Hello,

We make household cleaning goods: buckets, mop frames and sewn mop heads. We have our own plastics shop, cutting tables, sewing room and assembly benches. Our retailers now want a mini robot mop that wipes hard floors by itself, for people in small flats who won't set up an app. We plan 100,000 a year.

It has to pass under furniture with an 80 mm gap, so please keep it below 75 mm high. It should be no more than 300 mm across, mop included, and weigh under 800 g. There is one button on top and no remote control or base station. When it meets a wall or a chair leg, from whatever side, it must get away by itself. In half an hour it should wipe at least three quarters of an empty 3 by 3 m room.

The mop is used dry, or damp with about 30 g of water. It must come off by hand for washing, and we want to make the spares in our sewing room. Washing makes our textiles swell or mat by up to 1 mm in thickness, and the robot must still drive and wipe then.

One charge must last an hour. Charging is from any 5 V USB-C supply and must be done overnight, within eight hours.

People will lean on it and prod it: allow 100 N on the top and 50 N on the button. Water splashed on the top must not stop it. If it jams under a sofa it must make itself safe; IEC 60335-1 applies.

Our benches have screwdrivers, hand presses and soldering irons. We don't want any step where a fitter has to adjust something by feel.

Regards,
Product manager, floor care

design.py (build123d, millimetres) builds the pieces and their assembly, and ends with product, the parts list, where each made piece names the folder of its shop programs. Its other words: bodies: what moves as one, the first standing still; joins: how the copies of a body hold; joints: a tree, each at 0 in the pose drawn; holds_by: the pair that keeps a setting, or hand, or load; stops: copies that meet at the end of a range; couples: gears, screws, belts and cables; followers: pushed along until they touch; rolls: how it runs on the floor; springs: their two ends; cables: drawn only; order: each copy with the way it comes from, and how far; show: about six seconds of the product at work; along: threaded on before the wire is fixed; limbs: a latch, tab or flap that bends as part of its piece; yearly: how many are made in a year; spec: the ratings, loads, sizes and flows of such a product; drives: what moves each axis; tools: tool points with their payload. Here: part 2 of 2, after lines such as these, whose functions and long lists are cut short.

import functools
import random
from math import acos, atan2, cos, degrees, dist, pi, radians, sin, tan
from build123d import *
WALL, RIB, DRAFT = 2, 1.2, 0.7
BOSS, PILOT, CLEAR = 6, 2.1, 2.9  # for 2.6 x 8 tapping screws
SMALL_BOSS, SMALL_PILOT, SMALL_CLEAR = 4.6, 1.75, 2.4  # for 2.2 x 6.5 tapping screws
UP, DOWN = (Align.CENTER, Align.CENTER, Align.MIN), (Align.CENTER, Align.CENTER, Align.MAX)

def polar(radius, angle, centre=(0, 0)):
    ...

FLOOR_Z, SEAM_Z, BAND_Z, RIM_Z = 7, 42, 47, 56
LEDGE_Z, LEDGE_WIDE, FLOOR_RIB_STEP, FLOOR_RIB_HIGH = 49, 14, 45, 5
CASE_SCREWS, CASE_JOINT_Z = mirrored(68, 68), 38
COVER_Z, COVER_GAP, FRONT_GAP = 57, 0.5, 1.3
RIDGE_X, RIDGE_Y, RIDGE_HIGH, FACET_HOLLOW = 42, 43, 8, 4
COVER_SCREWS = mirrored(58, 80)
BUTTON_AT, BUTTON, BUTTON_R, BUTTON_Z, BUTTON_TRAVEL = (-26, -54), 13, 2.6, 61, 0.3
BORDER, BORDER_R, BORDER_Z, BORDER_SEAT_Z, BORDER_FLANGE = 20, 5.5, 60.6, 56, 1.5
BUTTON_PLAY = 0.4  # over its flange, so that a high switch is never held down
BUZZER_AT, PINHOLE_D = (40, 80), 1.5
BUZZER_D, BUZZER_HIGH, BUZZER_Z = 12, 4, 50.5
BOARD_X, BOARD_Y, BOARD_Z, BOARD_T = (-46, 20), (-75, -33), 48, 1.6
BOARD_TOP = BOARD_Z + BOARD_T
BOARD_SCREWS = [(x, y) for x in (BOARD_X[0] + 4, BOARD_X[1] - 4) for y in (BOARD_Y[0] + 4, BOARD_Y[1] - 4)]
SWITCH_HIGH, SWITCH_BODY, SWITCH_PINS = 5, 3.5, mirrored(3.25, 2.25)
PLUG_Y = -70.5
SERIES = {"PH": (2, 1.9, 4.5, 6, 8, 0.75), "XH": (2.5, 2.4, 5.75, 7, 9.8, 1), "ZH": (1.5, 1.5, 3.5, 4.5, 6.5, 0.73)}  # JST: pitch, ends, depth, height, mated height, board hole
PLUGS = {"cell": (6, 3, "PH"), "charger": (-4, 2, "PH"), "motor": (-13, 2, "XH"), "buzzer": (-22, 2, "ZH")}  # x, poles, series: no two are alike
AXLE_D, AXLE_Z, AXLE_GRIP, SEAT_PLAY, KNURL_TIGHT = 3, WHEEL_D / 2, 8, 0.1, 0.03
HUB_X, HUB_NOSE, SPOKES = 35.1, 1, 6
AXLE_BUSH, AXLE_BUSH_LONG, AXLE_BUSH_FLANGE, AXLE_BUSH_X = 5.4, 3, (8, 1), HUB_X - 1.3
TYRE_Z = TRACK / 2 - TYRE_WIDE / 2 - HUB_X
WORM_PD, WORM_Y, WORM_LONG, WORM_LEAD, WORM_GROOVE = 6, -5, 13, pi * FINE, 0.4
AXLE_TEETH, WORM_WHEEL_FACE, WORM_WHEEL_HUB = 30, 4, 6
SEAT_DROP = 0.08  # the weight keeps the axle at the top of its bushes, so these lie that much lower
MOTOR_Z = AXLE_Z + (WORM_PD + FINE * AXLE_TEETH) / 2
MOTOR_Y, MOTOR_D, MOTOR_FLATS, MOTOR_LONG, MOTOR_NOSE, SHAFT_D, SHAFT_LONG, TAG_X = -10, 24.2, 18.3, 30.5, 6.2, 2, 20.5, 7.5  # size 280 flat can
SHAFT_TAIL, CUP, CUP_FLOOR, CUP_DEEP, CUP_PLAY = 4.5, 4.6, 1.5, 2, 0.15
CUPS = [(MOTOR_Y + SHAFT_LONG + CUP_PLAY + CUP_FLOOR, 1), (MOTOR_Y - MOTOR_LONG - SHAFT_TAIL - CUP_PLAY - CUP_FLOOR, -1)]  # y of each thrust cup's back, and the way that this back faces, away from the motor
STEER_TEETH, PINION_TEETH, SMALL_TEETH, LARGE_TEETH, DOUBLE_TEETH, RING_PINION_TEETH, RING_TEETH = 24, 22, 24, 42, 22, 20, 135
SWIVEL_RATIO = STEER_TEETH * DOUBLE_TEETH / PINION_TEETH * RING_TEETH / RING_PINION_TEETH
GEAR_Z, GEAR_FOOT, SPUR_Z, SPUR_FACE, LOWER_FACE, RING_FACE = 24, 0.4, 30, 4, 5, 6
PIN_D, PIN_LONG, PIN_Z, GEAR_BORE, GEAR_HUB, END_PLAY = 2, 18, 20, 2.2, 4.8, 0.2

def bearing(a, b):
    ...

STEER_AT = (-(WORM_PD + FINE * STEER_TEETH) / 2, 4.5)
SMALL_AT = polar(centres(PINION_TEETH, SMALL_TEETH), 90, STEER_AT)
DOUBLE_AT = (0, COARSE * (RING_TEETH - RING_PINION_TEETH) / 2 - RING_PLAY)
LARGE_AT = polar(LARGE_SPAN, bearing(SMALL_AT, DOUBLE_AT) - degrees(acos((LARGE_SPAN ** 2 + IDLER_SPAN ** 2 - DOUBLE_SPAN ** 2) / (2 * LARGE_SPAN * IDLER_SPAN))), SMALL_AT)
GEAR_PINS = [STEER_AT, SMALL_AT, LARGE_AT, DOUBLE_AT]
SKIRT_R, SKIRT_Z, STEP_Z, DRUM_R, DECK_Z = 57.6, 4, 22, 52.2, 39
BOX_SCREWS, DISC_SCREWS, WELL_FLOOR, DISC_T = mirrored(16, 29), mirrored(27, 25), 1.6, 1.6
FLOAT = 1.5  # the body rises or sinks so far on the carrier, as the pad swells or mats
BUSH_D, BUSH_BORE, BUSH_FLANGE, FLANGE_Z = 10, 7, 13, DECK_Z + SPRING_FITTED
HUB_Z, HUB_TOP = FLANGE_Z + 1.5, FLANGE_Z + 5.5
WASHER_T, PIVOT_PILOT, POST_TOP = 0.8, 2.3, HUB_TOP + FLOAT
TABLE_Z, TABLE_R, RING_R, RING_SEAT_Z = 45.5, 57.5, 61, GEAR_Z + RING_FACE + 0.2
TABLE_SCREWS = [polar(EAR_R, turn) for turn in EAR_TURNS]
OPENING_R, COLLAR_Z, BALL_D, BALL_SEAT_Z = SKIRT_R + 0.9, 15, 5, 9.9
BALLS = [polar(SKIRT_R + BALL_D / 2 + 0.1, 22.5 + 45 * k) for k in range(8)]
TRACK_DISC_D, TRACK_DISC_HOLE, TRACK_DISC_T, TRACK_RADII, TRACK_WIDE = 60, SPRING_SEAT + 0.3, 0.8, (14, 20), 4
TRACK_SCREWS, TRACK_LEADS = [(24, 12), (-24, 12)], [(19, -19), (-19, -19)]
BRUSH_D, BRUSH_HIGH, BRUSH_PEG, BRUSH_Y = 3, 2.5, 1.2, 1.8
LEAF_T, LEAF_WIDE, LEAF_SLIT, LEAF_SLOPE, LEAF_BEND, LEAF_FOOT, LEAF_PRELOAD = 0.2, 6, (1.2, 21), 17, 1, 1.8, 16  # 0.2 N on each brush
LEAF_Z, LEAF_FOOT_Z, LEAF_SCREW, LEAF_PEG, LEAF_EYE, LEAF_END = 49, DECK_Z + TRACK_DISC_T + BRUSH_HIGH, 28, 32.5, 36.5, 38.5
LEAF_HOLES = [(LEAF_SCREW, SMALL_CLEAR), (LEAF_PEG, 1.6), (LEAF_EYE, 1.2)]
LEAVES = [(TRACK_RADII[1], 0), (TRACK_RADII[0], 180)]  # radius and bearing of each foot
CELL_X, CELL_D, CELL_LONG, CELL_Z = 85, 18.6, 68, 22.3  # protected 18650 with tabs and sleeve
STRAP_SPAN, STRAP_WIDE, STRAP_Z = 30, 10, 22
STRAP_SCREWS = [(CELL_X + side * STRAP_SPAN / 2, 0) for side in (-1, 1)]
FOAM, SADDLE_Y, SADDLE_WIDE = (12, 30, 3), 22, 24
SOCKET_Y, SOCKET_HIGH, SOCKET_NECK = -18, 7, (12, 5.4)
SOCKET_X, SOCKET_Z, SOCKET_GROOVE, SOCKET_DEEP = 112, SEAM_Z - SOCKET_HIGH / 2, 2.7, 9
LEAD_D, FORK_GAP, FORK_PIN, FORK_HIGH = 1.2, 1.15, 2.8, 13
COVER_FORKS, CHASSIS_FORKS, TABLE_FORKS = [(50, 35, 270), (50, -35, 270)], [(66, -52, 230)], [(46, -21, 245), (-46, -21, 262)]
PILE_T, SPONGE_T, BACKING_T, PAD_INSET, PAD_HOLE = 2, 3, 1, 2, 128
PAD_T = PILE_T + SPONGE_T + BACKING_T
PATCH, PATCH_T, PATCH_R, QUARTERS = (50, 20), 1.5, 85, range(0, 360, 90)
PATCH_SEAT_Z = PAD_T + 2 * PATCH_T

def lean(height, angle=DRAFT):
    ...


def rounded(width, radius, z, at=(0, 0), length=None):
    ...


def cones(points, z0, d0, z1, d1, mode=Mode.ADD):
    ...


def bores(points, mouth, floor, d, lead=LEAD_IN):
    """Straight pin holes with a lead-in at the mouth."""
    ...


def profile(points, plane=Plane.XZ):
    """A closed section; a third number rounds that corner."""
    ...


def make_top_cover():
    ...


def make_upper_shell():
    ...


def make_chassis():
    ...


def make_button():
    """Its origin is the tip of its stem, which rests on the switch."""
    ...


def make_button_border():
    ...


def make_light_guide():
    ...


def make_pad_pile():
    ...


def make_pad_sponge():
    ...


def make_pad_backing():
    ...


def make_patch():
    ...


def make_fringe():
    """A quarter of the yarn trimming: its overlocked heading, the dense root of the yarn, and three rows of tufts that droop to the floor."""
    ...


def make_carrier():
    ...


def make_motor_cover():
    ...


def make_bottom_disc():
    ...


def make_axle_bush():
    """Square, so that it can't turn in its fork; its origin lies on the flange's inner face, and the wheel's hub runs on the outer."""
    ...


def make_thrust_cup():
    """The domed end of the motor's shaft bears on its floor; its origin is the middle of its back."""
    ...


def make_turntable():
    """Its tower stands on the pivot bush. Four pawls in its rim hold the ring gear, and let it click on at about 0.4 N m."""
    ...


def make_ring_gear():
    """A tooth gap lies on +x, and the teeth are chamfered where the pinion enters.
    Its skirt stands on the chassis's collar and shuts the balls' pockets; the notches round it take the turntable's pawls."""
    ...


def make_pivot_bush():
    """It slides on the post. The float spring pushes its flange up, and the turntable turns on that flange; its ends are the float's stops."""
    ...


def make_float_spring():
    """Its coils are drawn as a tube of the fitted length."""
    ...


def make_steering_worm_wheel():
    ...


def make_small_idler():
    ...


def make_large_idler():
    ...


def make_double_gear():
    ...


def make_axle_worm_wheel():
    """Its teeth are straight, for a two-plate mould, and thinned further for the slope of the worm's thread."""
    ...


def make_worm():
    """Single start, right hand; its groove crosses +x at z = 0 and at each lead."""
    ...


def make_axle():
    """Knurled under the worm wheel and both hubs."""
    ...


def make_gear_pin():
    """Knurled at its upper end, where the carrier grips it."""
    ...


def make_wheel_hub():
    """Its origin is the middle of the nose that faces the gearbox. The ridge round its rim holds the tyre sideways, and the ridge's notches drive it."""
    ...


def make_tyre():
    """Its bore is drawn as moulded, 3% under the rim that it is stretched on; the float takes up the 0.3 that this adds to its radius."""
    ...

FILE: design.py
# ---------------------------------------------------------------- electrics, all
def make_track_disc():
    with BuildPart() as disc:
        with BuildSketch():
            Circle(TRACK_DISC_D / 2)
            Circle(TRACK_DISC_HOLE / 2, mode=Mode.SUBTRACT)
            with Locations(*TRACK_SCREWS):
                Circle(SMALL_CLEAR / 2, mode=Mode.SUBTRACT)
            with Locations(*TRACK_LEADS):
                Circle(0.5, mode=Mode.SUBTRACT)
        extrude(amount=TRACK_DISC_T)
    return disc.part


def leaf_runs():
    """Lengths of the leaf's root and arm between its bends, and how far its root lies above its foot."""
    drop, slope, radius = LEAF_Z - LEAF_FOOT_Z, radians(LEAF_SLOPE), LEAF_BEND + LEAF_T
    arm = (drop - (radius + LEAF_BEND) * (1 - cos(slope))) / sin(slope)
    return LEAF_END - LEAF_FOOT - arm * cos(slope) - (radius + LEAF_BEND) * sin(slope), arm, drop


def make_contact_leaf():
    """Two fingers, each with a hole for its brush. Its origin lies between these, under the foot; the root runs out along +x."""
    root, arm, drop = leaf_runs()
    mid, (slit, slit_end) = LEAF_BEND + LEAF_T / 2, LEAF_SLIT
    with BuildPart() as leaf:
        with BuildSketch(Plane.XZ):
            with BuildLine():
                Line((-LEAF_FOOT, LEAF_T / 2), (LEAF_FOOT, LEAF_T / 2))
                heel = CenterArc((LEAF_FOOT, LEAF_BEND + LEAF_T), mid, 270, LEAF_SLOPE)
                PolarLine(heel @ 1, arm, LEAF_SLOPE)
                CenterArc((LEAF_END - root, drop - LEAF_BEND), mid, 90, LEAF_SLOPE)
                Line((LEAF_END - root, drop + LEAF_T / 2), (LEAF_END, drop + LEAF_T / 2))
            trace(line_width=LEAF_T)
        extrude(amount=LEAF_WIDE / 2, both=True)
        with BuildSketch(Plane.XY.offset(-1)):
            SlotOverall(2 * slit_end, slit)
            for x, y, d in [*((x, 0, d) for x, d in LEAF_HOLES), (0, BRUSH_Y, BRUSH_PEG), (0, -BRUSH_Y, BRUSH_PEG)]:
                with Locations((x, y)):
                    Circle(d / 2)
        extrude(amount=drop + 2, mode=Mode.SUBTRACT)
    return leaf.part


def poles(name):
    x, count, series = PLUGS[name]
    return [(x + (k - (count - 1) / 2) * SERIES[series][0], PLUG_Y) for k in range(count)]


def make_control_board():
    with BuildPart() as board:
        with BuildSketch():
            with Locations((sum(BOARD_X) / 2, sum(BOARD_Y) / 2)):
                RectangleRounded(BOARD_X[1] - BOARD_X[0], BOARD_Y[1] - BOARD_Y[0], 2)
            with Locations(*BOARD_SCREWS):
                Circle(SMALL_CLEAR / 2, mode=Mode.SUBTRACT)
            with Locations(*[(BUTTON_AT[0] + x, BUTTON_AT[1] + y) for x, y in SWITCH_PINS]):
                Circle(0.55, mode=Mode.SUBTRACT)
            for name, (_, _, series) in PLUGS.items():
                with Locations(*poles(name)):
                    Circle(SERIES[series][-1] / 2, mode=Mode.SUBTRACT)
        extrude(amount=BOARD_T)
    return board.part


def strap_arch(radius):
    with BuildSketch(Plane.XZ) as arch:
        with BuildLine():
            top = CenterArc((0, 0), radius, 10, 160)
            Polyline(top @ 1, (-radius - 0.2, STRAP_Z - CELL_Z), (radius + 0.2, STRAP_Z - CELL_Z), top @ 0)
        make_face()
    return arch.sketch


def make_cell_strap():
    """Its origin lies on the cell's axis."""
    feet, outer = STRAP_Z - CELL_Z, CELL_D / 2 + WALL
    with BuildPart() as strap:
        extrude(strap_arch(outer), STRAP_WIDE, both=True)
        extrude(rounded(STRAP_SPAN + 8, 1, feet, length=2 * STRAP_WIDE), WALL)
        extrude(strap_arch(CELL_D / 2), STRAP_WIDE, both=True, mode=Mode.SUBTRACT)
        loft([rounded(STRAP_SPAN + 8 - more, 3, z, length=STRAP_WIDE - more) for z, more in ((feet, 0), (outer + 1, 2 * lean(outer + 2)))], ruled=True, mode=Mode.INTERSECT)
        bores([(side * STRAP_SPAN / 2, 0) for side in (-1, 1)], feet, feet + WALL, CLEAR, 0)
    return strap.part


def make_cell_foam():
    with BuildPart() as foam:
        extrude(rounded(FOAM[0], 2, 0, length=FOAM[1]), FOAM[2])
    return foam.part


# ---------------------------------------------------------------- bought parts, all
def make_screw(d, length):
    """Pan-head tapping screw with a cross recess."""
    head, high = 1.9 * d, 0.83 * d
    with BuildPart() as screw:
        revolve(profile([(0, -length), (0.1 * d, -length), (d / 2, 0.8 * d - length), (d / 2, 0), (head / 2, 0), (head / 2, 0.58 * high), (head / 3, high), (0, high)]), Axis.Z)
        with Locations((0, 0, high)):
            for turn in (0, 90):
                Box(d, d / 4, high / 2, rotation=(0, 0, turn), align=DOWN, mode=Mode.SUBTRACT)
    return screw.part


def make_washer():
    with BuildPart() as washer:
        Cylinder(6, WASHER_T, align=UP)
        Hole(1.6)
    return washer.part


def make_ball():
    with BuildPart() as ball:
        Sphere(BALL_D / 2)
    return ball.part


def make_motor():
    with BuildPart() as motor:
        Cylinder(MOTOR_D / 2, MOTOR_LONG, align=DOWN)
        Box(MOTOR_D, MOTOR_FLATS, MOTOR_LONG, align=DOWN, mode=Mode.INTERSECT)
        Cylinder(MOTOR_NOSE / 2, 1.7, align=UP)
        with Locations((0, 0, -MOTOR_LONG)):
            Cylinder(5, 2, align=DOWN)
            with GridLocations(2 * TAG_X, 1, 2, 1):
                Box(2, 0.4, 4.5, align=DOWN)
        bores([(0, 0)], 1.7, -MOTOR_LONG - 2, SHAFT_D + 0.06, 0)
    return motor.part


def make_motor_rotor():
    """The shaft is domed at both ends; the worm is pressed over its knurl up to the collar."""
    stop = WORM_Y - MOTOR_Y
    with BuildPart() as rotor:
        cones([(0, 0)], -MOTOR_LONG - SHAFT_TAIL, SHAFT_D, SHAFT_LONG, SHAFT_D)
        fillet(rotor.edges().filter_by(GeomType.CIRCLE), 0.7)
        cones([(0, 0)], stop + 1, SHAFT_D + 0.04, stop + WORM_LONG - 2, SHAFT_D + 0.04)
        cones([(0, 0)], stop - 2.7, 3.4, stop, 3.4)
    return rotor.part


def make_carbon_brush():
    """Its origin lies under the leaf; its face is domed, and its peg stands in the leaf's hole."""
    with BuildPart() as brush:
        Cylinder(BRUSH_D / 2, BRUSH_HIGH, align=DOWN)
        fillet(brush.edges().group_by(Axis.Z)[0], 1)
        Cylinder(BRUSH_PEG / 2 - 0.03, 0.7, align=UP)
    return brush.part


def make_cell():
    with BuildPart() as cell:
        Cylinder(CELL_D / 2, CELL_LONG)
        chamfer(cell.edges().filter_by(GeomType.CIRCLE), 0.5)
    return cell.part


def make_charging_socket():
    """Its origin is the middle of the face that bears on the wall's outside; the mouth looks along +z."""
    with BuildPart() as socket:
        extrude(rounded(SOCKET_NECK[0] + 3, 1, 0, length=SOCKET_HIGH), 0.8)
        extrude(rounded(SOCKET_NECK[0], 0.3, -SOCKET_GROOVE, length=SOCKET_NECK[1]), SOCKET_GROOVE)
        extrude(rounded(SOCKET_NECK[0] + 2, 1, -SOCKET_GROOVE - SOCKET_DEEP, length=SOCKET_HIGH), SOCKET_DEEP)
        extrude(rounded(8.34, 1.27, 0.8 - 6.2, length=2.56), 6.2, mode=Mode.SUBTRACT)  # USB Type-C mouth
        extrude(rounded(6.69, 0.2, 0.8 - 6.2, length=0.7), 4.45)
    return socket.part


def make_switch():
    with BuildPart() as switch:
        Box(6, 6, SWITCH_BODY, align=UP)
        with Locations(*[(x, y, 1.5) for x, y in SWITCH_PINS]):
            Box(0.6, 0.7, 4.5, align=DOWN)
        bores([(0, 0)], SWITCH_BODY, 1, 3.6, 0)
    return switch.part


def make_switch_plunger():
    with BuildPart() as plunger:
        cones([(0, 0)], 1 + BUTTON_TRAVEL, 3.5, SWITCH_HIGH, 3.5)
    return plunger.part


def make_header(name):
    """JST top-entry header, hanging from the board's underside at z = 0."""
    _, count, series = PLUGS[name]
    pitch, ends, deep, high = SERIES[series][:4]
    with BuildPart() as header:
        Box(pitch * count + ends, deep, high, align=DOWN)
        with Locations((0, 0, -1.5)):
            Box(pitch * count + ends - 1, deep - 1, high, align=DOWN, mode=Mode.SUBTRACT)
            with Locations((0, 0.25 - deep / 2, 0)):
                Box(1.2, 1, high, align=DOWN, mode=Mode.SUBTRACT)
        with GridLocations(pitch, 1, count, 1):
            Box(0.5, 0.5, 3.4, align=UP)
    return header.part


def make_plug(name):
    """JST crimp housing with its key, in the header's coordinates."""
    _, count, series = PLUGS[name]
    pitch, ends, deep, _, mated = SERIES[series][:5]
    long = pitch * count + ends - 1
    with BuildPart() as plug:
        with Locations((0, 0, -1.5)):
            Box(long + 0.04, deep - 0.96, mated - 1.5, align=DOWN)
            with Locations((0, 0.35 - deep / 2, 0)):
                Box(1, 0.6, mated - 1.5, align=DOWN)
        with Locations((0, 0, -mated)):
            Box(long + 0.9, deep, 1.2, align=UP)
    return plug.part


def make_buzzer():
    with BuildPart() as buzzer:
        Cylinder(BUZZER_D / 2, BUZZER_HIGH, align=UP)
        bores([(0, 0)], BUZZER_HIGH, BUZZER_HIGH - 1, 2, 0)
    return buzzer.part


# ---------------------------------------------------------------- how the teeth stand to each other
def meshed(at, teeth, mate_at, mate_teeth, mate_turn):
    """The turn of a spur gear that lays a gap over its mate's tooth."""
    line = bearing(mate_at, at)
    return line + 180 + (180 - (mate_turn - line) * mate_teeth) / teeth


DOUBLE_TURN = 90 - 90 * RING_TEETH % 360 / RING_PINION_TEETH
LARGE_TURN = meshed(LARGE_AT, LARGE_TEETH, DOUBLE_AT, DOUBLE_TEETH, DOUBLE_TURN)
SMALL_TURN = meshed(SMALL_AT, SMALL_TEETH, LARGE_AT, LARGE_TEETH, LARGE_TURN)
STEER_TURN = meshed(STEER_AT, PINION_TEETH, SMALL_AT, SMALL_TEETH, SMALL_TURN)
WORM_TURN = 180 - STEER_TURN * STEER_TEETH - 360 * (STEER_AT[1] - WORM_Y) / WORM_LEAD
AXLE_TURN = 180 - (90 - WORM_TURN + 360 * WORM_Y / WORM_LEAD) / AXLE_TEETH

if __name__ == "__main__":
    screw, small_screw, pin, ball, hub, tyre = make_screw(2.6, 8), make_screw(2.2, 6.5), make_gear_pin(), make_ball(), make_wheel_hub(), make_tyre()
    leaf, brush, patch, fringe, bush, cup = make_contact_leaf(), make_carbon_brush(), make_patch(), make_fringe(), make_axle_bush(), make_thrust_cup()
    upward, on_motor = Rot(180, 0, 0), Pos(0, MOTOR_Y, MOTOR_Z) * Rot(-90, 0, 0)
    wheels = [Pos(side * HUB_X, 0, AXLE_Z) * Rot(0, side * 90, 0) for side in (1, -1)]
    on_axle, on_switch = Pos(0, 0, AXLE_Z) * Rot(0, 90, 0), Pos(*BUTTON_AT, BOARD_TOP)
    on_board = {name: Pos(x, PLUG_Y, BOARD_Z) for name, (x, _, _) in PLUGS.items()}
    leaves = [Rot(0, 0, turn) * Pos(radius, 0, LEAF_FOOT_Z) for radius, turn in LEAVES]
    quarters = [Rot(0, 0, turn) for turn in QUARTERS]
    assembly = Compound(children=[
        Pos() * make_carrier(),  # Carrier-1
        *[Pos(*at, PIN_Z) * pin for at in GEAR_PINS],  # Gear pin
        Pos(0, 0, DECK_Z) * make_track_disc(),  # Track disc-1
        *[Pos(*at, DECK_Z + TRACK_DISC_T) * small_screw for at in TRACK_SCREWS],  # Track screw
        Pos(*STEER_AT, GEAR_Z) * Rot(0, 0, STEER_TURN) * make_steering_worm_wheel(),  # Steering worm wheel-1
        Pos(*SMALL_AT, GEAR_Z) * Rot(0, 0, SMALL_TURN) * make_small_idler(),  # Small idler-1
        Pos(*LARGE_AT, GEAR_Z) * Rot(0, 0, LARGE_TURN) * make_large_idler(),  # Large idler-1
        Pos(*DOUBLE_AT, GEAR_Z) * Rot(0, 0, DOUBLE_TURN) * make_double_gear(),  # Double gear-1
        on_motor * make_motor(),  # Motor-1
        on_motor * make_motor_rotor(),  # Motor rotor-1
        on_motor * Pos(0, 0, WORM_Y - MOTOR_Y) * Rot(0, 0, WORM_TURN) * make_worm(),  # Worm-1
        *[Pos(0, y, MOTOR_Z) * Rot(way * 90, 0, 0) * cup for y, way in CUPS],  # Thrust cup
        on_axle * make_axle(),  # Axle-1
        on_axle * Rot(0, 0, AXLE_TURN) * make_axle_worm_wheel(),  # Axle worm wheel-1
        *[Pos(side * AXLE_BUSH_X, 0, AXLE_Z - SEAT_DROP) * Rot(0, side * 90, 0) * bush for side in (1, -1)],  # Axle bush
        *[place * hub for place in wheels],  # Wheel hub
        *[place * Pos(0, 0, TYRE_Z) * tyre for place in wheels],  # Tyre
        Pos() * make_motor_cover(),  # Motor cover-1
        *[Pos(*at, AXLE_Z - WALL) * upward * screw for at in BOX_SCREWS],  # Gearbox screw
        Pos() * make_bottom_disc(),  # Bottom disc-1
        *[Pos(*at, AXLE_Z - WELL_FLOOR) * upward * screw for at in DISC_SCREWS],  # Disc screw
        Pos() * make_turntable(),  # Turntable-1
        Pos() * make_ring_gear(),  # Ring gear-1
        Pos(0, 0, DECK_Z) * make_float_spring(),  # Float spring-1
        Pos() * make_pivot_bush(),  # Pivot bush-1
        Pos(0, 0, POST_TOP) * make_washer(),  # Pivot washer-1
        Pos(0, 0, POST_TOP + WASHER_T) * make_screw(2.9, 9.5),  # Pivot screw-1
        *[place * leaf for place in leaves],  # Contact leaf
        *[place * Pos(0, side * BRUSH_Y, 0) * brush for place in leaves for side in (-1, 1)],  # Carbon brush
        *[Pos(*polar(radius + LEAF_SCREW, turn), LEAF_Z + LEAF_T) * small_screw for radius, turn in LEAVES],  # Leaf screw
        Pos() * make_chassis(),  # Chassis-1
        *[Pos(*at, BALL_SEAT_Z + BALL_D / 2) * ball for at in BALLS],  # Guide ball
        *[Pos(*at, GEAR_Z + WALL) * screw for at in TABLE_SCREWS],  # Turntable screw
        Pos(CELL_X, 0, PATCH_SEAT_Z + WALL) * make_cell_foam(),  # Cell foam-1
        Pos(CELL_X, 0, CELL_Z) * Rot(90, 0, 0) * make_cell(),  # Cell-1
        Pos(CELL_X, 0, CELL_Z) * make_cell_strap(),  # Cell strap-1
        *[Pos(*at, STRAP_Z + WALL) * screw for at in STRAP_SCREWS],  # Strap screw
        Pos(SOCKET_X, SOCKET_Y, SOCKET_Z) * Rot(0, 90, 90) * make_charging_socket(),  # Charging socket-1
        Pos() * make_top_cover(),  # Top cover-1
        Pos(*BUTTON_AT) * make_button_border(),  # Button border-1
        on_switch * Pos(0, 0, SWITCH_HIGH) * make_button(),  # Button-1
        Pos() * make_light_guide(),  # Light guide-1
        Pos(*BUZZER_AT, BUZZER_Z) * make_buzzer(),  # Buzzer-1
        Pos(0, 0, BOARD_Z) * make_control_board(),  # Control board-1
        on_switch * make_switch(),  # Tactile switch-1
        on_switch * make_switch_plunger(),  # Switch plunger-1
        on_board["cell"] * make_header("cell"),  # Cell header-1
        on_board["cell"] * make_plug("cell"),  # Cell plug-1
        on_board["charger"] * make_header("charger"),  # Header-1
        on_board["charger"] * make_plug("charger"),  # Plug-1
        on_board["motor"] * make_header("motor"),  # Motor header-1
        on_board["motor"] * make_plug("motor"),  # Motor plug-1
        on_board["buzzer"] * make_header("buzzer"),  # Buzzer header-1
        on_board["buzzer"] * make_plug("buzzer"),  # Buzzer plug-1
        *[Pos(*at, BOARD_Z) * upward * small_screw for at in BOARD_SCREWS],  # Board screw
        Pos() * make_upper_shell(),  # Upper shell-1
        *[Pos(*at, LEDGE_Z - WALL) * upward * screw for at in COVER_SCREWS],  # Cover screw
        *[Pos(*at, CASE_JOINT_Z - WALL) * upward * screw for at in CASE_SCREWS],  # Case screw
        Pos() * make_pad_pile(),  # Pad pile-1
        Pos(0, 0, PILE_T) * make_pad_sponge(),  # Pad sponge-1
        Pos(0, 0, PAD_T - BACKING_T) * make_pad_backing(),  # Pad backing-1
        *[turn * fringe for turn in quarters],  # Fringe
        *[turn * Pos(PATCH_R, 0, PAD_T) * patch for turn in quarters],  # Loop patch
        *[turn * Pos(PATCH_R, 0, PAD_T + PATCH_T) * patch for turn in quarters],  # Hook patch
    ])


# ---------------------------------------------------------------- the product
def copies(name, count):
    return [f"{name}-{k + 1}" for k in range(count)]


def one(*names):
    return [f"{name}-1" for name in names]


def made(name, material, finish, **more):
    return {name: {"folder": name.lower().replace(" ", "_"), "material": material, "finish": finish, **more}}


def bought(name, what, finish, material, grams, **more):
    return {name: {"bought": what, "finish": finish, "material": material, "grams": grams, **more}}


def put(what, way, travel):
    return {"put": what, "from": way, "travel": travel}


def hinge(name, body, at, axis, on="carrier"):
    return {"name": name, "type": "hinge", "on": on, "moves": body, "at": at, "axis": axis}


def wire(body, colour, start, *points, end):
    """A 26 AWG lead through points; start and end are its directions at the two ends, and a fourth number is its bearing at that point."""
    ways = [start, *((*polar(1, at[3]), 0) if at[3:] else (Vector(b[:3]) - Vector(a[:3])).normalized() for a, at, b in zip(points, points[1:], points[2:])), end]
    return {"d": LEAD_D, "finish": f"{colour} plastic", "through": [[body, list(at[:3]), [round(v, 3) for v in way]] for at, way in zip(points, ways)]}


def plugged(name, pole):
    return (*poles(name)[pole], BOARD_Z - SERIES[PLUGS[name][2]][4])


def through(places, z):
    return [(x, y, z, turn) for x, y, turn in places]


def looped(level, name, pole):
    """Through the chassis's fork to a plug, in a loop that lies on the floor's ribs, well inside the wall."""
    z, (x, y) = FLOOR_Z + WALL + FLOOR_RIB_HIGH + 0.8 + 1.3 * level, poles(name)[pole]
    return [*through(CHASSIS_FORKS, z), (43, y - 13, z, 230), (x + 12, y - 25, z, 180), (x, y - 14, z + 2, 90), plugged(name, pole)]


ABOVE, BELOW, RIGHT, LEFT, FRONT, REAR = [0, 0, 1], [0, 0, -1], [1, 0, 0], [-1, 0, 0], [0, 1, 0], [0, -1, 0]
DARK, BLACK, NATURAL, CREAM = "#4b4545 plastic", "#2a2a2c plastic", "#f0eee6 plastic", "#e4e1c6 fabric"
MOTOR = "brushed DC motor with built-in PTC thermal protector, 280 flat can, knurled through shaft with stop collar, 3.7 V 1.5 W, 3600 rpm at 2.5 mN m, stall 15 mN m 1.9 A"
SWITCH = "tactile switch 6 x 6 x 5, 1.6 N, with return spring, sealed to IP67"
HOOK_AND_LOOP = "hook-and-loop fastener pair 50 x 20, 3 mm mated"
HEADER_COPIES, PLUG_COPIES = one("Cell header", "Header", "Motor header", "Buzzer header"), one("Cell plug", "Plug", "Motor plug", "Buzzer plug")
BRUSH_PAIRS = {1: ["Carbon brush-1", "Carbon brush-2"], 2: ["Carbon brush-3", "Carbon brush-4"]}
LEAF_KNEE = LEAF_END - leaf_runs()[0]
SWIVEL_TURN = 360 * SWIVEL_RATIO / AXLE_TEETH  # degrees of the wheels

product = {
    "name": "Mini mop robot",
    "yearly": 100000,
    "pieces": {
        **made("Top cover", "ABS", "#a09fb1 plastic"),
        **made("Upper shell", "ABS", "#625d69 plastic"),
        **made("Chassis", "ABS", DARK),
        **made("Button", "ABS", "#a3a6ae plastic"),
        **made("Button border", "PC", "#96e0dc plastic"),
        **made("Light guide", "PC", "white plastic"),
        **made("Turntable", "ABS", BLACK),
        **made("Carrier", "ABS", "#8d9096 plastic"),
        **made("Motor cover", "ABS", "#8d9096 plastic"),
        **made("Bottom disc", "ABS", DARK),
        **made("Wheel hub", "ABS", NATURAL),
        **made("Cell strap", "ABS", BLACK),
        **made("Ring gear", "acetal (POM)", NATURAL),
        **made("Pivot bush", "acetal (POM)", NATURAL),
        **made("Axle bush", "acetal (POM)", NATURAL),
        **made("Thrust cup", "acetal (POM)", NATURAL),
        **made("Axle worm wheel", "acetal (POM)", NATURAL),
        **made("Steering worm wheel", "acetal (POM)", NATURAL),
        **made("Small idler", "PA6", "#e8dfc4 plastic"),
        **made("Large idler", "acetal (POM)", NATURAL),
        **made("Double gear", "PA6", "#e8dfc4 plastic"),
        **made("Worm", "brass C360", "brass"),
        **made("Axle", "stainless steel 304", "stainless steel"),
        **made("Gear pin", "stainless steel 304", "stainless steel"),
        **made("Tyre", "rubber NR", "black rubber"),
        **made("Float spring", "stainless steel 304", "stainless steel"),
        **made("Contact leaf", "phosphor bronze", "tin", flexible=True),
        **made("Track disc", "FR4", "green plastic"),
        **made("Control board", "FR4", "green plastic"),  # lacquered on both faces after soldering, with the headers' mouths masked
        **made("Cell foam", "foam", "black foam"),
        **made("Pad pile", "fabric", CREAM),
        **made("Pad sponge", "foam", "white foam"),
        **made("Pad backing", "fabric", CREAM),
        **bought("Fringe", "microfibre yarn fringe trimming with overlocked heading, 20 mm", CREAM, "fabric", 4),
        **bought("Hook patch", HOOK_AND_LOOP, "black fabric", "fabric", 0.3),
        **bought("Loop patch", HOOK_AND_LOOP, "white fabric", "fabric", 0.3),
        **bought("Motor", MOTOR, "zinc steel", "steel DC01", 41),
        **bought("Motor rotor", MOTOR, "steel", "stainless steel 420", 1.1),
        **bought("Carbon brush", "copper-graphite brush 3 x 2.5 with peg, 2 A", "#5a463c paint", "sintered bronze", 0.08),
        **bought("Cell", "Li-ion 18650 cell 3.7 V 1200 mAh with protection board under its sleeve, leads and 10k NTC thermistor", "#2f6fc0 plastic", "steel DC01", 38),
        **bought("Charging socket", "USB-C panel socket 5 V 2 A, two leads, with 5k1 CC resistors", "black plastic", "PA6", 2),
        **bought("Tactile switch", SWITCH, "black plastic", "PA6", 0.25),
        **bought("Switch plunger", SWITCH, "black plastic", "PA6", 0.05),
        **bought("Buzzer", "piezo buzzer 12 x 4, 3 V 1 mA, with leads", "black plastic", "PBT-GF30", 0.8),
        **bought("Cell header", "JST PH header B3B-PH-K, 2 A", "white plastic", "PA6", 0.2),
        **bought("Cell plug", "JST PH plug PHR-3, 2 A", "white plastic", "PA6", 0.15),
        **bought("Header", "JST PH header B2B-PH-K, 2 A", "white plastic", "PA6", 0.15),
        **bought("Plug", "JST PH plug PHR-2, 2 A", "white plastic", "PA6", 0.1),
        **bought("Motor header", "JST XH header B2B-XH-A, 3 A", "white plastic", "PA6", 0.25),
        **bought("Motor plug", "JST XH plug XHP-2, 3 A", "white plastic", "PA6", 0.2),
        **bought("Buzzer header", "JST ZH header B2B-ZR, 1 A", "white plastic", "PA6", 0.08),
        **bought("Buzzer plug", "JST ZH plug ZHR-2, 1 A", "white plastic", "PA6", 0.05),
        **bought("Pivot washer", "penny washer 3.2 x 12 x 0.8", "zinc steel", "steel DC01", 0.7),
        "Guide ball": {"bought": "BALL 5"},
        "Pivot screw": {"bought": "TAPPING 2.9x9.5"},
        **{f"{name} screw": {"bought": "TAPPING 2.6x8"} for name in ("Gearbox", "Disc", "Turntable", "Strap", "Cover", "Case")},
        **{f"{name} screw": {"bought": "TAPPING 2.2x6.5"} for name in ("Track", "Leaf", "Board")},
    },
    # The carrier holds its line on two wheels while the body turns its mop about it. Spring and leaves carry 4.4 N of the body, so the tyres bear 6 N whatever the pad's thickness,
    # and the pad 0.7 N dry or 1 N damp; against the damp pad the tyres need a friction of 0.33. When a wall holds the body, the carrier turns; the body's rim runs 1.4 times as fast
    # as the wheels, so the turn goes on until they point away from the wall.
    # The guide balls roll in their pockets, and the ring gear clicks past its pawls when the swivel is forced; both are listed with the body
    "bodies": {
        "carrier": one("Carrier", "Motor", "Motor cover", "Bottom disc", "Track disc", "Pivot washer", "Pivot screw") + copies("Axle bush", 2) + copies("Thrust cup", 2),
        "bush": one("Pivot bush"),
        "body": one("Chassis", "Turntable", "Ring gear", "Cell", "Cell foam", "Cell strap", "Charging socket", "Upper shell", "Top cover", "Button border", "Light guide", "Buzzer",
                    "Control board", "Tactile switch", "Pad pile", "Pad sponge", "Pad backing") + HEADER_COPIES + PLUG_COPIES
        + [name for kind, count in (("Contact leaf", 2), ("Carbon brush", 4), ("Leaf screw", 2), ("Guide ball", 8), ("Turntable screw", 4), ("Strap screw", 2), ("Board screw", 4),
                                    ("Cover screw", 4), ("Case screw", 4), ("Fringe", 4), ("Loop patch", 4), ("Hook patch", 4)) for name in copies(kind, count)],
        "wheels": one("Axle", "Axle worm wheel") + copies("Wheel hub", 2) + copies("Tyre", 2),
        "rotor": one("Motor rotor", "Worm"),
        "steering wheel": one("Steering worm wheel"),
        "small idler": one("Small idler"),
        "large idler": one("Large idler"),
        "double gear": one("Double gear"),
        "button": one("Button"),
        "plunger": one("Switch plunger"),
    },
    "joins": [
        *[[name, "Carrier-1", "press"] for name in copies("Gear pin", 4)],
        ["Worm-1", "Motor rotor-1", "press"],
        *[[name, "Axle-1", "press"] for name in one("Axle worm wheel") + copies("Wheel hub", 2)],
        *[[*pair, "press"] for pair in zip(copies("Tyre", 2), copies("Wheel hub", 2))],  # stretched over the rim's ridge
        *[[name, f"Contact leaf-{k}", "solder"] for k, pair in BRUSH_PAIRS.items() for name in pair],
        ["Cell foam-1", "Chassis-1", "glue"],  # self-adhesive; drawn free, though the cell squeezes it by a third
        ["Buzzer-1", "Top cover-1", "glue"],
        *[[name, "Control board-1", "solder"] for name in one("Tactile switch") + HEADER_COPIES],
        *[[*pair, "press"] for pair in zip(PLUG_COPIES, HEADER_COPIES)],  # the plugs' friction lock, which a hand undoes
        *[[name, "Pad backing-1", "sew"] for name in one("Pad sponge") + copies("Fringe", 4) + copies("Loop patch", 4)],
        ["Pad pile-1", "Pad sponge-1", "sew"],
        *[[name, "Chassis-1", "glue"] for name in copies("Hook patch", 4)],
    ],
    "joints": [
        hinge("wheels", "wheels", [0, 0, AXLE_Z], LEFT),
        {"name": "float", "type": "slide", "on": "carrier", "moves": "bush", "at": [0, 0, FLANGE_Z], "axis": ABOVE, "range": [-FLOAT, FLOAT]},
        hinge("swivel", "body", [0, 0, HUB_Z], ABOVE, "bush"),
        hinge("motor", "rotor", [0, MOTOR_Y, MOTOR_Z], FRONT),
        *[hinge(name, name, [*at, SPUR_Z], ABOVE) for name, at in zip(("steering wheel", "small idler", "large idler", "double gear"), GEAR_PINS)],
        {"name": "button", "type": "slide", "on": "body", "moves": "button", "at": [*BUTTON_AT, BORDER_SEAT_Z], "axis": BELOW, "range": [-BUTTON_PLAY, BUTTON_TRAVEL], "holds_by": "hand"},
        {"name": "switch", "type": "slide", "on": "body", "moves": "plunger", "at": [*BUTTON_AT, BOARD_TOP + SWITCH_BODY], "axis": BELOW, "range": [0, BUTTON_TRAVEL],
         "holds_by": one("Switch plunger", "Tactile switch")},
    ],
    "springs": [{"copy": "Float spring-1", "from": ["carrier", [0, 0, DECK_Z]], "to": ["bush", [0, 0, FLANGE_Z]]}],

    "limbs": [{"name": f"leaf {k}", "of": f"Contact leaf-{k}", "box": [[-3, -LEAF_WIDE, -1], [LEAF_KNEE, LEAF_WIDE, LEAF_Z - LEAF_FOOT_Z + 1]],
               "at": [*polar(radius + LEAF_KNEE, turn), LEAF_Z], "axis": axis, "range": [-4, 4], "with": BRUSH_PAIRS[k]} for k, (radius, turn), axis in zip(BRUSH_PAIRS, LEAVES, (FRONT, REAR))],
    "followers": [{"joint": "switch", "between": one("Switch plunger", "Button"), "toward": -1},
                  *[{"joint": f"leaf {k}", "between": [pair[0], "Track disc-1"], "toward": -1} for k, pair in BRUSH_PAIRS.items()]],
    "stops": [
        {"joint": "float", "at": -FLOAT, "between": one("Pivot bush", "Carrier")},
        {"joint": "float", "at": FLOAT, "between": one("Pivot bush", "Pivot washer")},
        {"joint": "button", "at": -BUTTON_PLAY, "between": one("Button", "Button border")},
        {"joint": "switch", "at": BUTTON_TRAVEL, "between": one("Switch plunger", "Tactile switch")},
    ],
    # Worm, gears, pins, bushes and thrust cups run in grease, which isn't drawn
    "couples": [
        {"follows": "motor", "drive": "wheels", "ratio": -AXLE_TEETH, "between": one("Worm", "Axle worm wheel")},
        {"follows": "steering wheel", "drive": "motor", "ratio": -1 / STEER_TEETH, "between": one("Steering worm wheel", "Worm")},
        {"follows": "small idler", "drive": "steering wheel", "ratio": -PINION_TEETH / SMALL_TEETH, "between": one("Small idler", "Steering worm wheel")},
        {"follows": "large idler", "drive": "small idler", "ratio": -SMALL_TEETH / LARGE_TEETH, "between": one("Large idler", "Small idler")},
        {"follows": "double gear", "drive": "large idler", "ratio": -LARGE_TEETH / DOUBLE_TEETH, "between": one("Double gear", "Large idler")},
        {"follows": "swivel", "drive": "double gear", "ratio": RING_PINION_TEETH / RING_TEETH, "between": one("Ring gear", "Double gear")},
    ],
    # The motor's 2.5 mN m, through the 30:1 worm that passes 41%, are 30 mN m at the axle; with a damp pad the wheels take 10 of them and the swivel, 162:1, takes 14.
    # At a dry wall the tyres must skid for the carrier to turn: that takes 7 to 8.5 mN m of the motor, which gives 11 to 12.5 on the cell.
    "drives": [{"joint": "wheels", "by": one("Motor", "Motor rotor"), "rated": 0.03, "peak": 0.14, "speed": 720, "brake": False}],
    "tools": [{"on": "Pad pile-1", "at": [0, PATCH_R, 0], "payload_kg": 0.03}],  # the water in a damp pad
    "rolls": {"along": FRONT, "wheels": [["wheels", name] for name in copies("Tyre", 2)], "driven_by": "wheels"},
    # Rails: +5V from the USB-C socket, 0.3 A, to the charger on the board (J1).
    #        +BATT from the cell, 3.0 to 4.2 V, 0.3 A running, 1.1 A at a wall and 1.4 A stalled, through the cell's own protection board and a resettable fuse (BT1; its third lead is the thermistor).
    # Motor: H-bridge Q1 to Q4, 4 A, on a shunt; J2, two leads to the leaves, two brushes on each track, two leads to its tags. No brake or encoder: the worm locks itself.
    #        The controller reads the shunt: after 2 s over 0.9 A it backs the mop out, and after three tries it stops. The protector inside the motor opens if that fails.
    #        Every 3 to 18 s it eases the motor into reverse and throws it forward, up to ten times; the body's inertia turns the carrier 3 to 8 degrees at each throw, which leads it across the room.
    # Buzzer: low-side transistor Q5, J3. Button and lamps sit on the board; button, timer, flat cell, a jam or a plugged-in charger stop the motor.
    # The leads are long enough for the lid to stand on its rear edge, with its headers toward the fitter.
    "cables": [
        *[wire("body", colour, REAR, (CELL_X + 2 * (k - 1), -CELL_LONG / 2, CELL_Z + 2), (CELL_X - 5 + k, -44, 18 + 1.4 * k), *looped(k, "cell", 2 - k), end=ABOVE)
          for k, colour in enumerate(("red", "black", "white"))],
        *[wire("body", colour, LEFT, (SOCKET_X - SOCKET_GROOVE - SOCKET_DEEP, SOCKET_Y + 2 - 4 * k, SOCKET_Z), (89, -27 - 2 * k, 37), (78, -42, 26 + 1.4 * k),
               *looped(3 + k, "charger", 1 - k), end=ABOVE) for k, colour in enumerate(("red", "black"))],
        wire("body", "red", RIGHT, (TRACK_RADII[1] + LEAF_EYE, 0, LEAF_Z + 0.9), (62, -6, 49.8, 265), *through(TABLE_FORKS[:1], TABLE_Z + 4), (44, -40, 48), (40, -66, 36), (16, -86, 27, 190), (-6, -83, 26, 150), plugged("motor", 1), end=ABOVE),
        wire("body", "black", LEFT, (-TRACK_RADII[0] - LEAF_EYE, 0, LEAF_Z + 0.9), (-56, -6, 49.8, 275), *through(TABLE_FORKS[1:], TABLE_Z + 4), (-53, -36, 47), (-56, -62, 36), (-42, -86, 27, 350), (-21, -83, 26, 30), plugged("motor", 0), end=ABOVE),
        *[wire("carrier", colour, BELOW, (x, y, DECK_Z), (side * 21, -23, 30), (side * 21.3, -35, 27), (side * 15.2, MOTOR_Y - MOTOR_LONG - 3.2, MOTOR_Z), (side * (TAG_X + 1), MOTOR_Y - MOTOR_LONG - 4, MOTOR_Z), end=[-side, 0, 0])
          for (x, y), side, colour in zip(TRACK_LEADS, (1, -1), ("red", "black"))],
        *[wire("body", colour, BELOW, (BUZZER_AT[0] - 1 + 2 * k, BUZZER_AT[1] - 3, BUZZER_Z), (41 + 2 * k, 69, 44, 285), (48 + k, 50, 50 + 1.4 * k), *through(COVER_FORKS, LEDGE_Z + 3.6 + 1.3 * k), (40, -64, 43 + 1.4 * k),
               (18, -81 - k, 32 + 1.4 * k), (-9 - 3 * k, -81 - 2 * k, 28 + 1.4 * k, 170), plugged("buzzer", 1 - k), end=ABOVE) for k, colour in enumerate(("red", "black"))],
    ],
    "order": [
        {"put": one("Carrier")},
        put(copies("Gear pin", 4), BELOW, 40),
        put(one("Track disc"), ABOVE, 15),
        put(copies("Track screw", 2), ABOVE, 20),
        *[put(one(name), BELOW, 35) for name in ("Small idler", "Large idler", "Steering worm wheel", "Double gear")],
        {"group": "motor", "steps": [{"put": one("Motor", "Motor rotor")}, put(one("Worm"), FRONT, 18), put(["Thrust cup-1"], FRONT, 5), put(["Thrust cup-2"], REAR, 5)]},
        put(["@motor"], BELOW, 38),
        *[{"group": f"wheel {k}", "steps": [{"put": [f"Wheel hub-{k}"]}, put([f"Tyre-{k}"], way, 14)]} for k, way in ((1, RIGHT), (2, LEFT))],
        {"group": "axle", "steps": [{"put": one("Axle")}, put(one("Axle worm wheel"), LEFT, 50), put(["Axle bush-1"], RIGHT, 16), put(["Axle bush-2"], LEFT, 16),
                                    put(["@wheel 1"], RIGHT, 12), put(["@wheel 2"], LEFT, 12)]},
        put(["@axle"], BELOW, 34),
        put(one("Motor cover"), BELOW, 28),
        put(copies("Gearbox screw", 4), BELOW, 26),
        put(one("Bottom disc"), BELOW, 20),
        put(copies("Disc screw", 4), BELOW, 26),
        {"group": "turntable", "steps": [{"put": one("Turntable")}, put(one("Ring gear"), BELOW, 10)]},
        put(one("Float spring"), ABOVE, 20),
        put(one("Pivot bush"), ABOVE, 20),
        put(["@turntable"], ABOVE, 45),
        put(one("Pivot washer"), ABOVE, 10),
        put(one("Pivot screw"), ABOVE, 14),
        *[{"group": f"leaf {k}", "steps": [{"put": [f"Contact leaf-{k}"]}, put(pair, BELOW, 5)]} for k, pair in BRUSH_PAIRS.items()],
        *[put([f"@leaf {k}"], ABOVE, 20) for k in BRUSH_PAIRS],
        put(copies("Leaf screw", 2), ABOVE, 12),
        {"group": "chassis", "steps": [{"put": one("Chassis")}, put(copies("Guide ball", 8), ABOVE, 40), put(one("Cell foam"), ABOVE, 40), put(one("Cell"), ABOVE, 40), put(one("Cell strap"), ABOVE, 30),
                                       put(copies("Strap screw", 2), ABOVE, 35), put(one("Charging socket"), ABOVE, 14)]},
        put(["@chassis"], BELOW, 50),
        put(copies("Turntable screw", 4), ABOVE, 36),
        {"group": "board", "steps": [{"put": one("Control board")}, put(one("Tactile switch", "Switch plunger"), ABOVE, 8), put(HEADER_COPIES, BELOW, 8)]},
        {"group": "lid", "steps": [{"put": one("Top cover")}, put(one("Button border"), BELOW, 16), put(one("Button"), BELOW, 16), put(one("Light guide"), BELOW, 16), put(one("Buzzer"), BELOW, 10),
                                   put(["@board"], BELOW, 12), put(copies("Board screw", 4), BELOW, 18), put(one("Upper shell"), BELOW, 20), put(copies("Cover screw", 4), BELOW, 22),
                                   put(PLUG_COPIES, BELOW, 12)]},
        put(["@lid"], ABOVE, 20),
        put(copies("Case screw", 4), BELOW, 45),
        {"group": "pad", "steps": [{"put": one("Pad pile")}, put(one("Pad sponge"), ABOVE, 10), put(one("Pad backing"), ABOVE, 10), *[put([name], ABOVE, 14) for name in copies("Fringe", 4)],
                                   *[put(list(pair), ABOVE, 10) for pair in zip(copies("Loop patch", 4), copies("Hook patch", 4))]]},
        put(["@pad"], BELOW, 16),
    ],
    "show": [
        {"move": {"button": BUTTON_TRAVEL}, "seconds": 0.4},
        {"move": {"button": 0}, "seconds": 0.3},
        {"light": True, "seconds": 0.5},
        {"move": {"wheels": SWIVEL_TURN}, "seconds": 2.7, "steady": True},
        {"move": {"wheels": SWIVEL_TURN * 0.75}, "seconds": 0.9},
        {"move": {"wheels": SWIVEL_TURN * 1.5}, "seconds": 2, "steady": True},
    ],
    "spec": {"size": [266, 266, COVER_Z + RIDGE_HIGH], "grams": 600, "volts": 3.7, "watts": 4, "run_hours": 1,
             "work": [{"drive": "motor", "by": "motor", "out": "wheels", "travel": 360 / AXLE_TEETH, "newtons": load, "rated": given} for load, given in ((24, 2.5), (87, 11))],  # mopping, and skidding at a wall
             "loads": [{"on": "Top cover-1", "newtons": 100, "way": BELOW, "at": [0, 0, COVER_Z + RIDGE_HIGH]}, {"joint": "button", "newtons": 50}]},
}
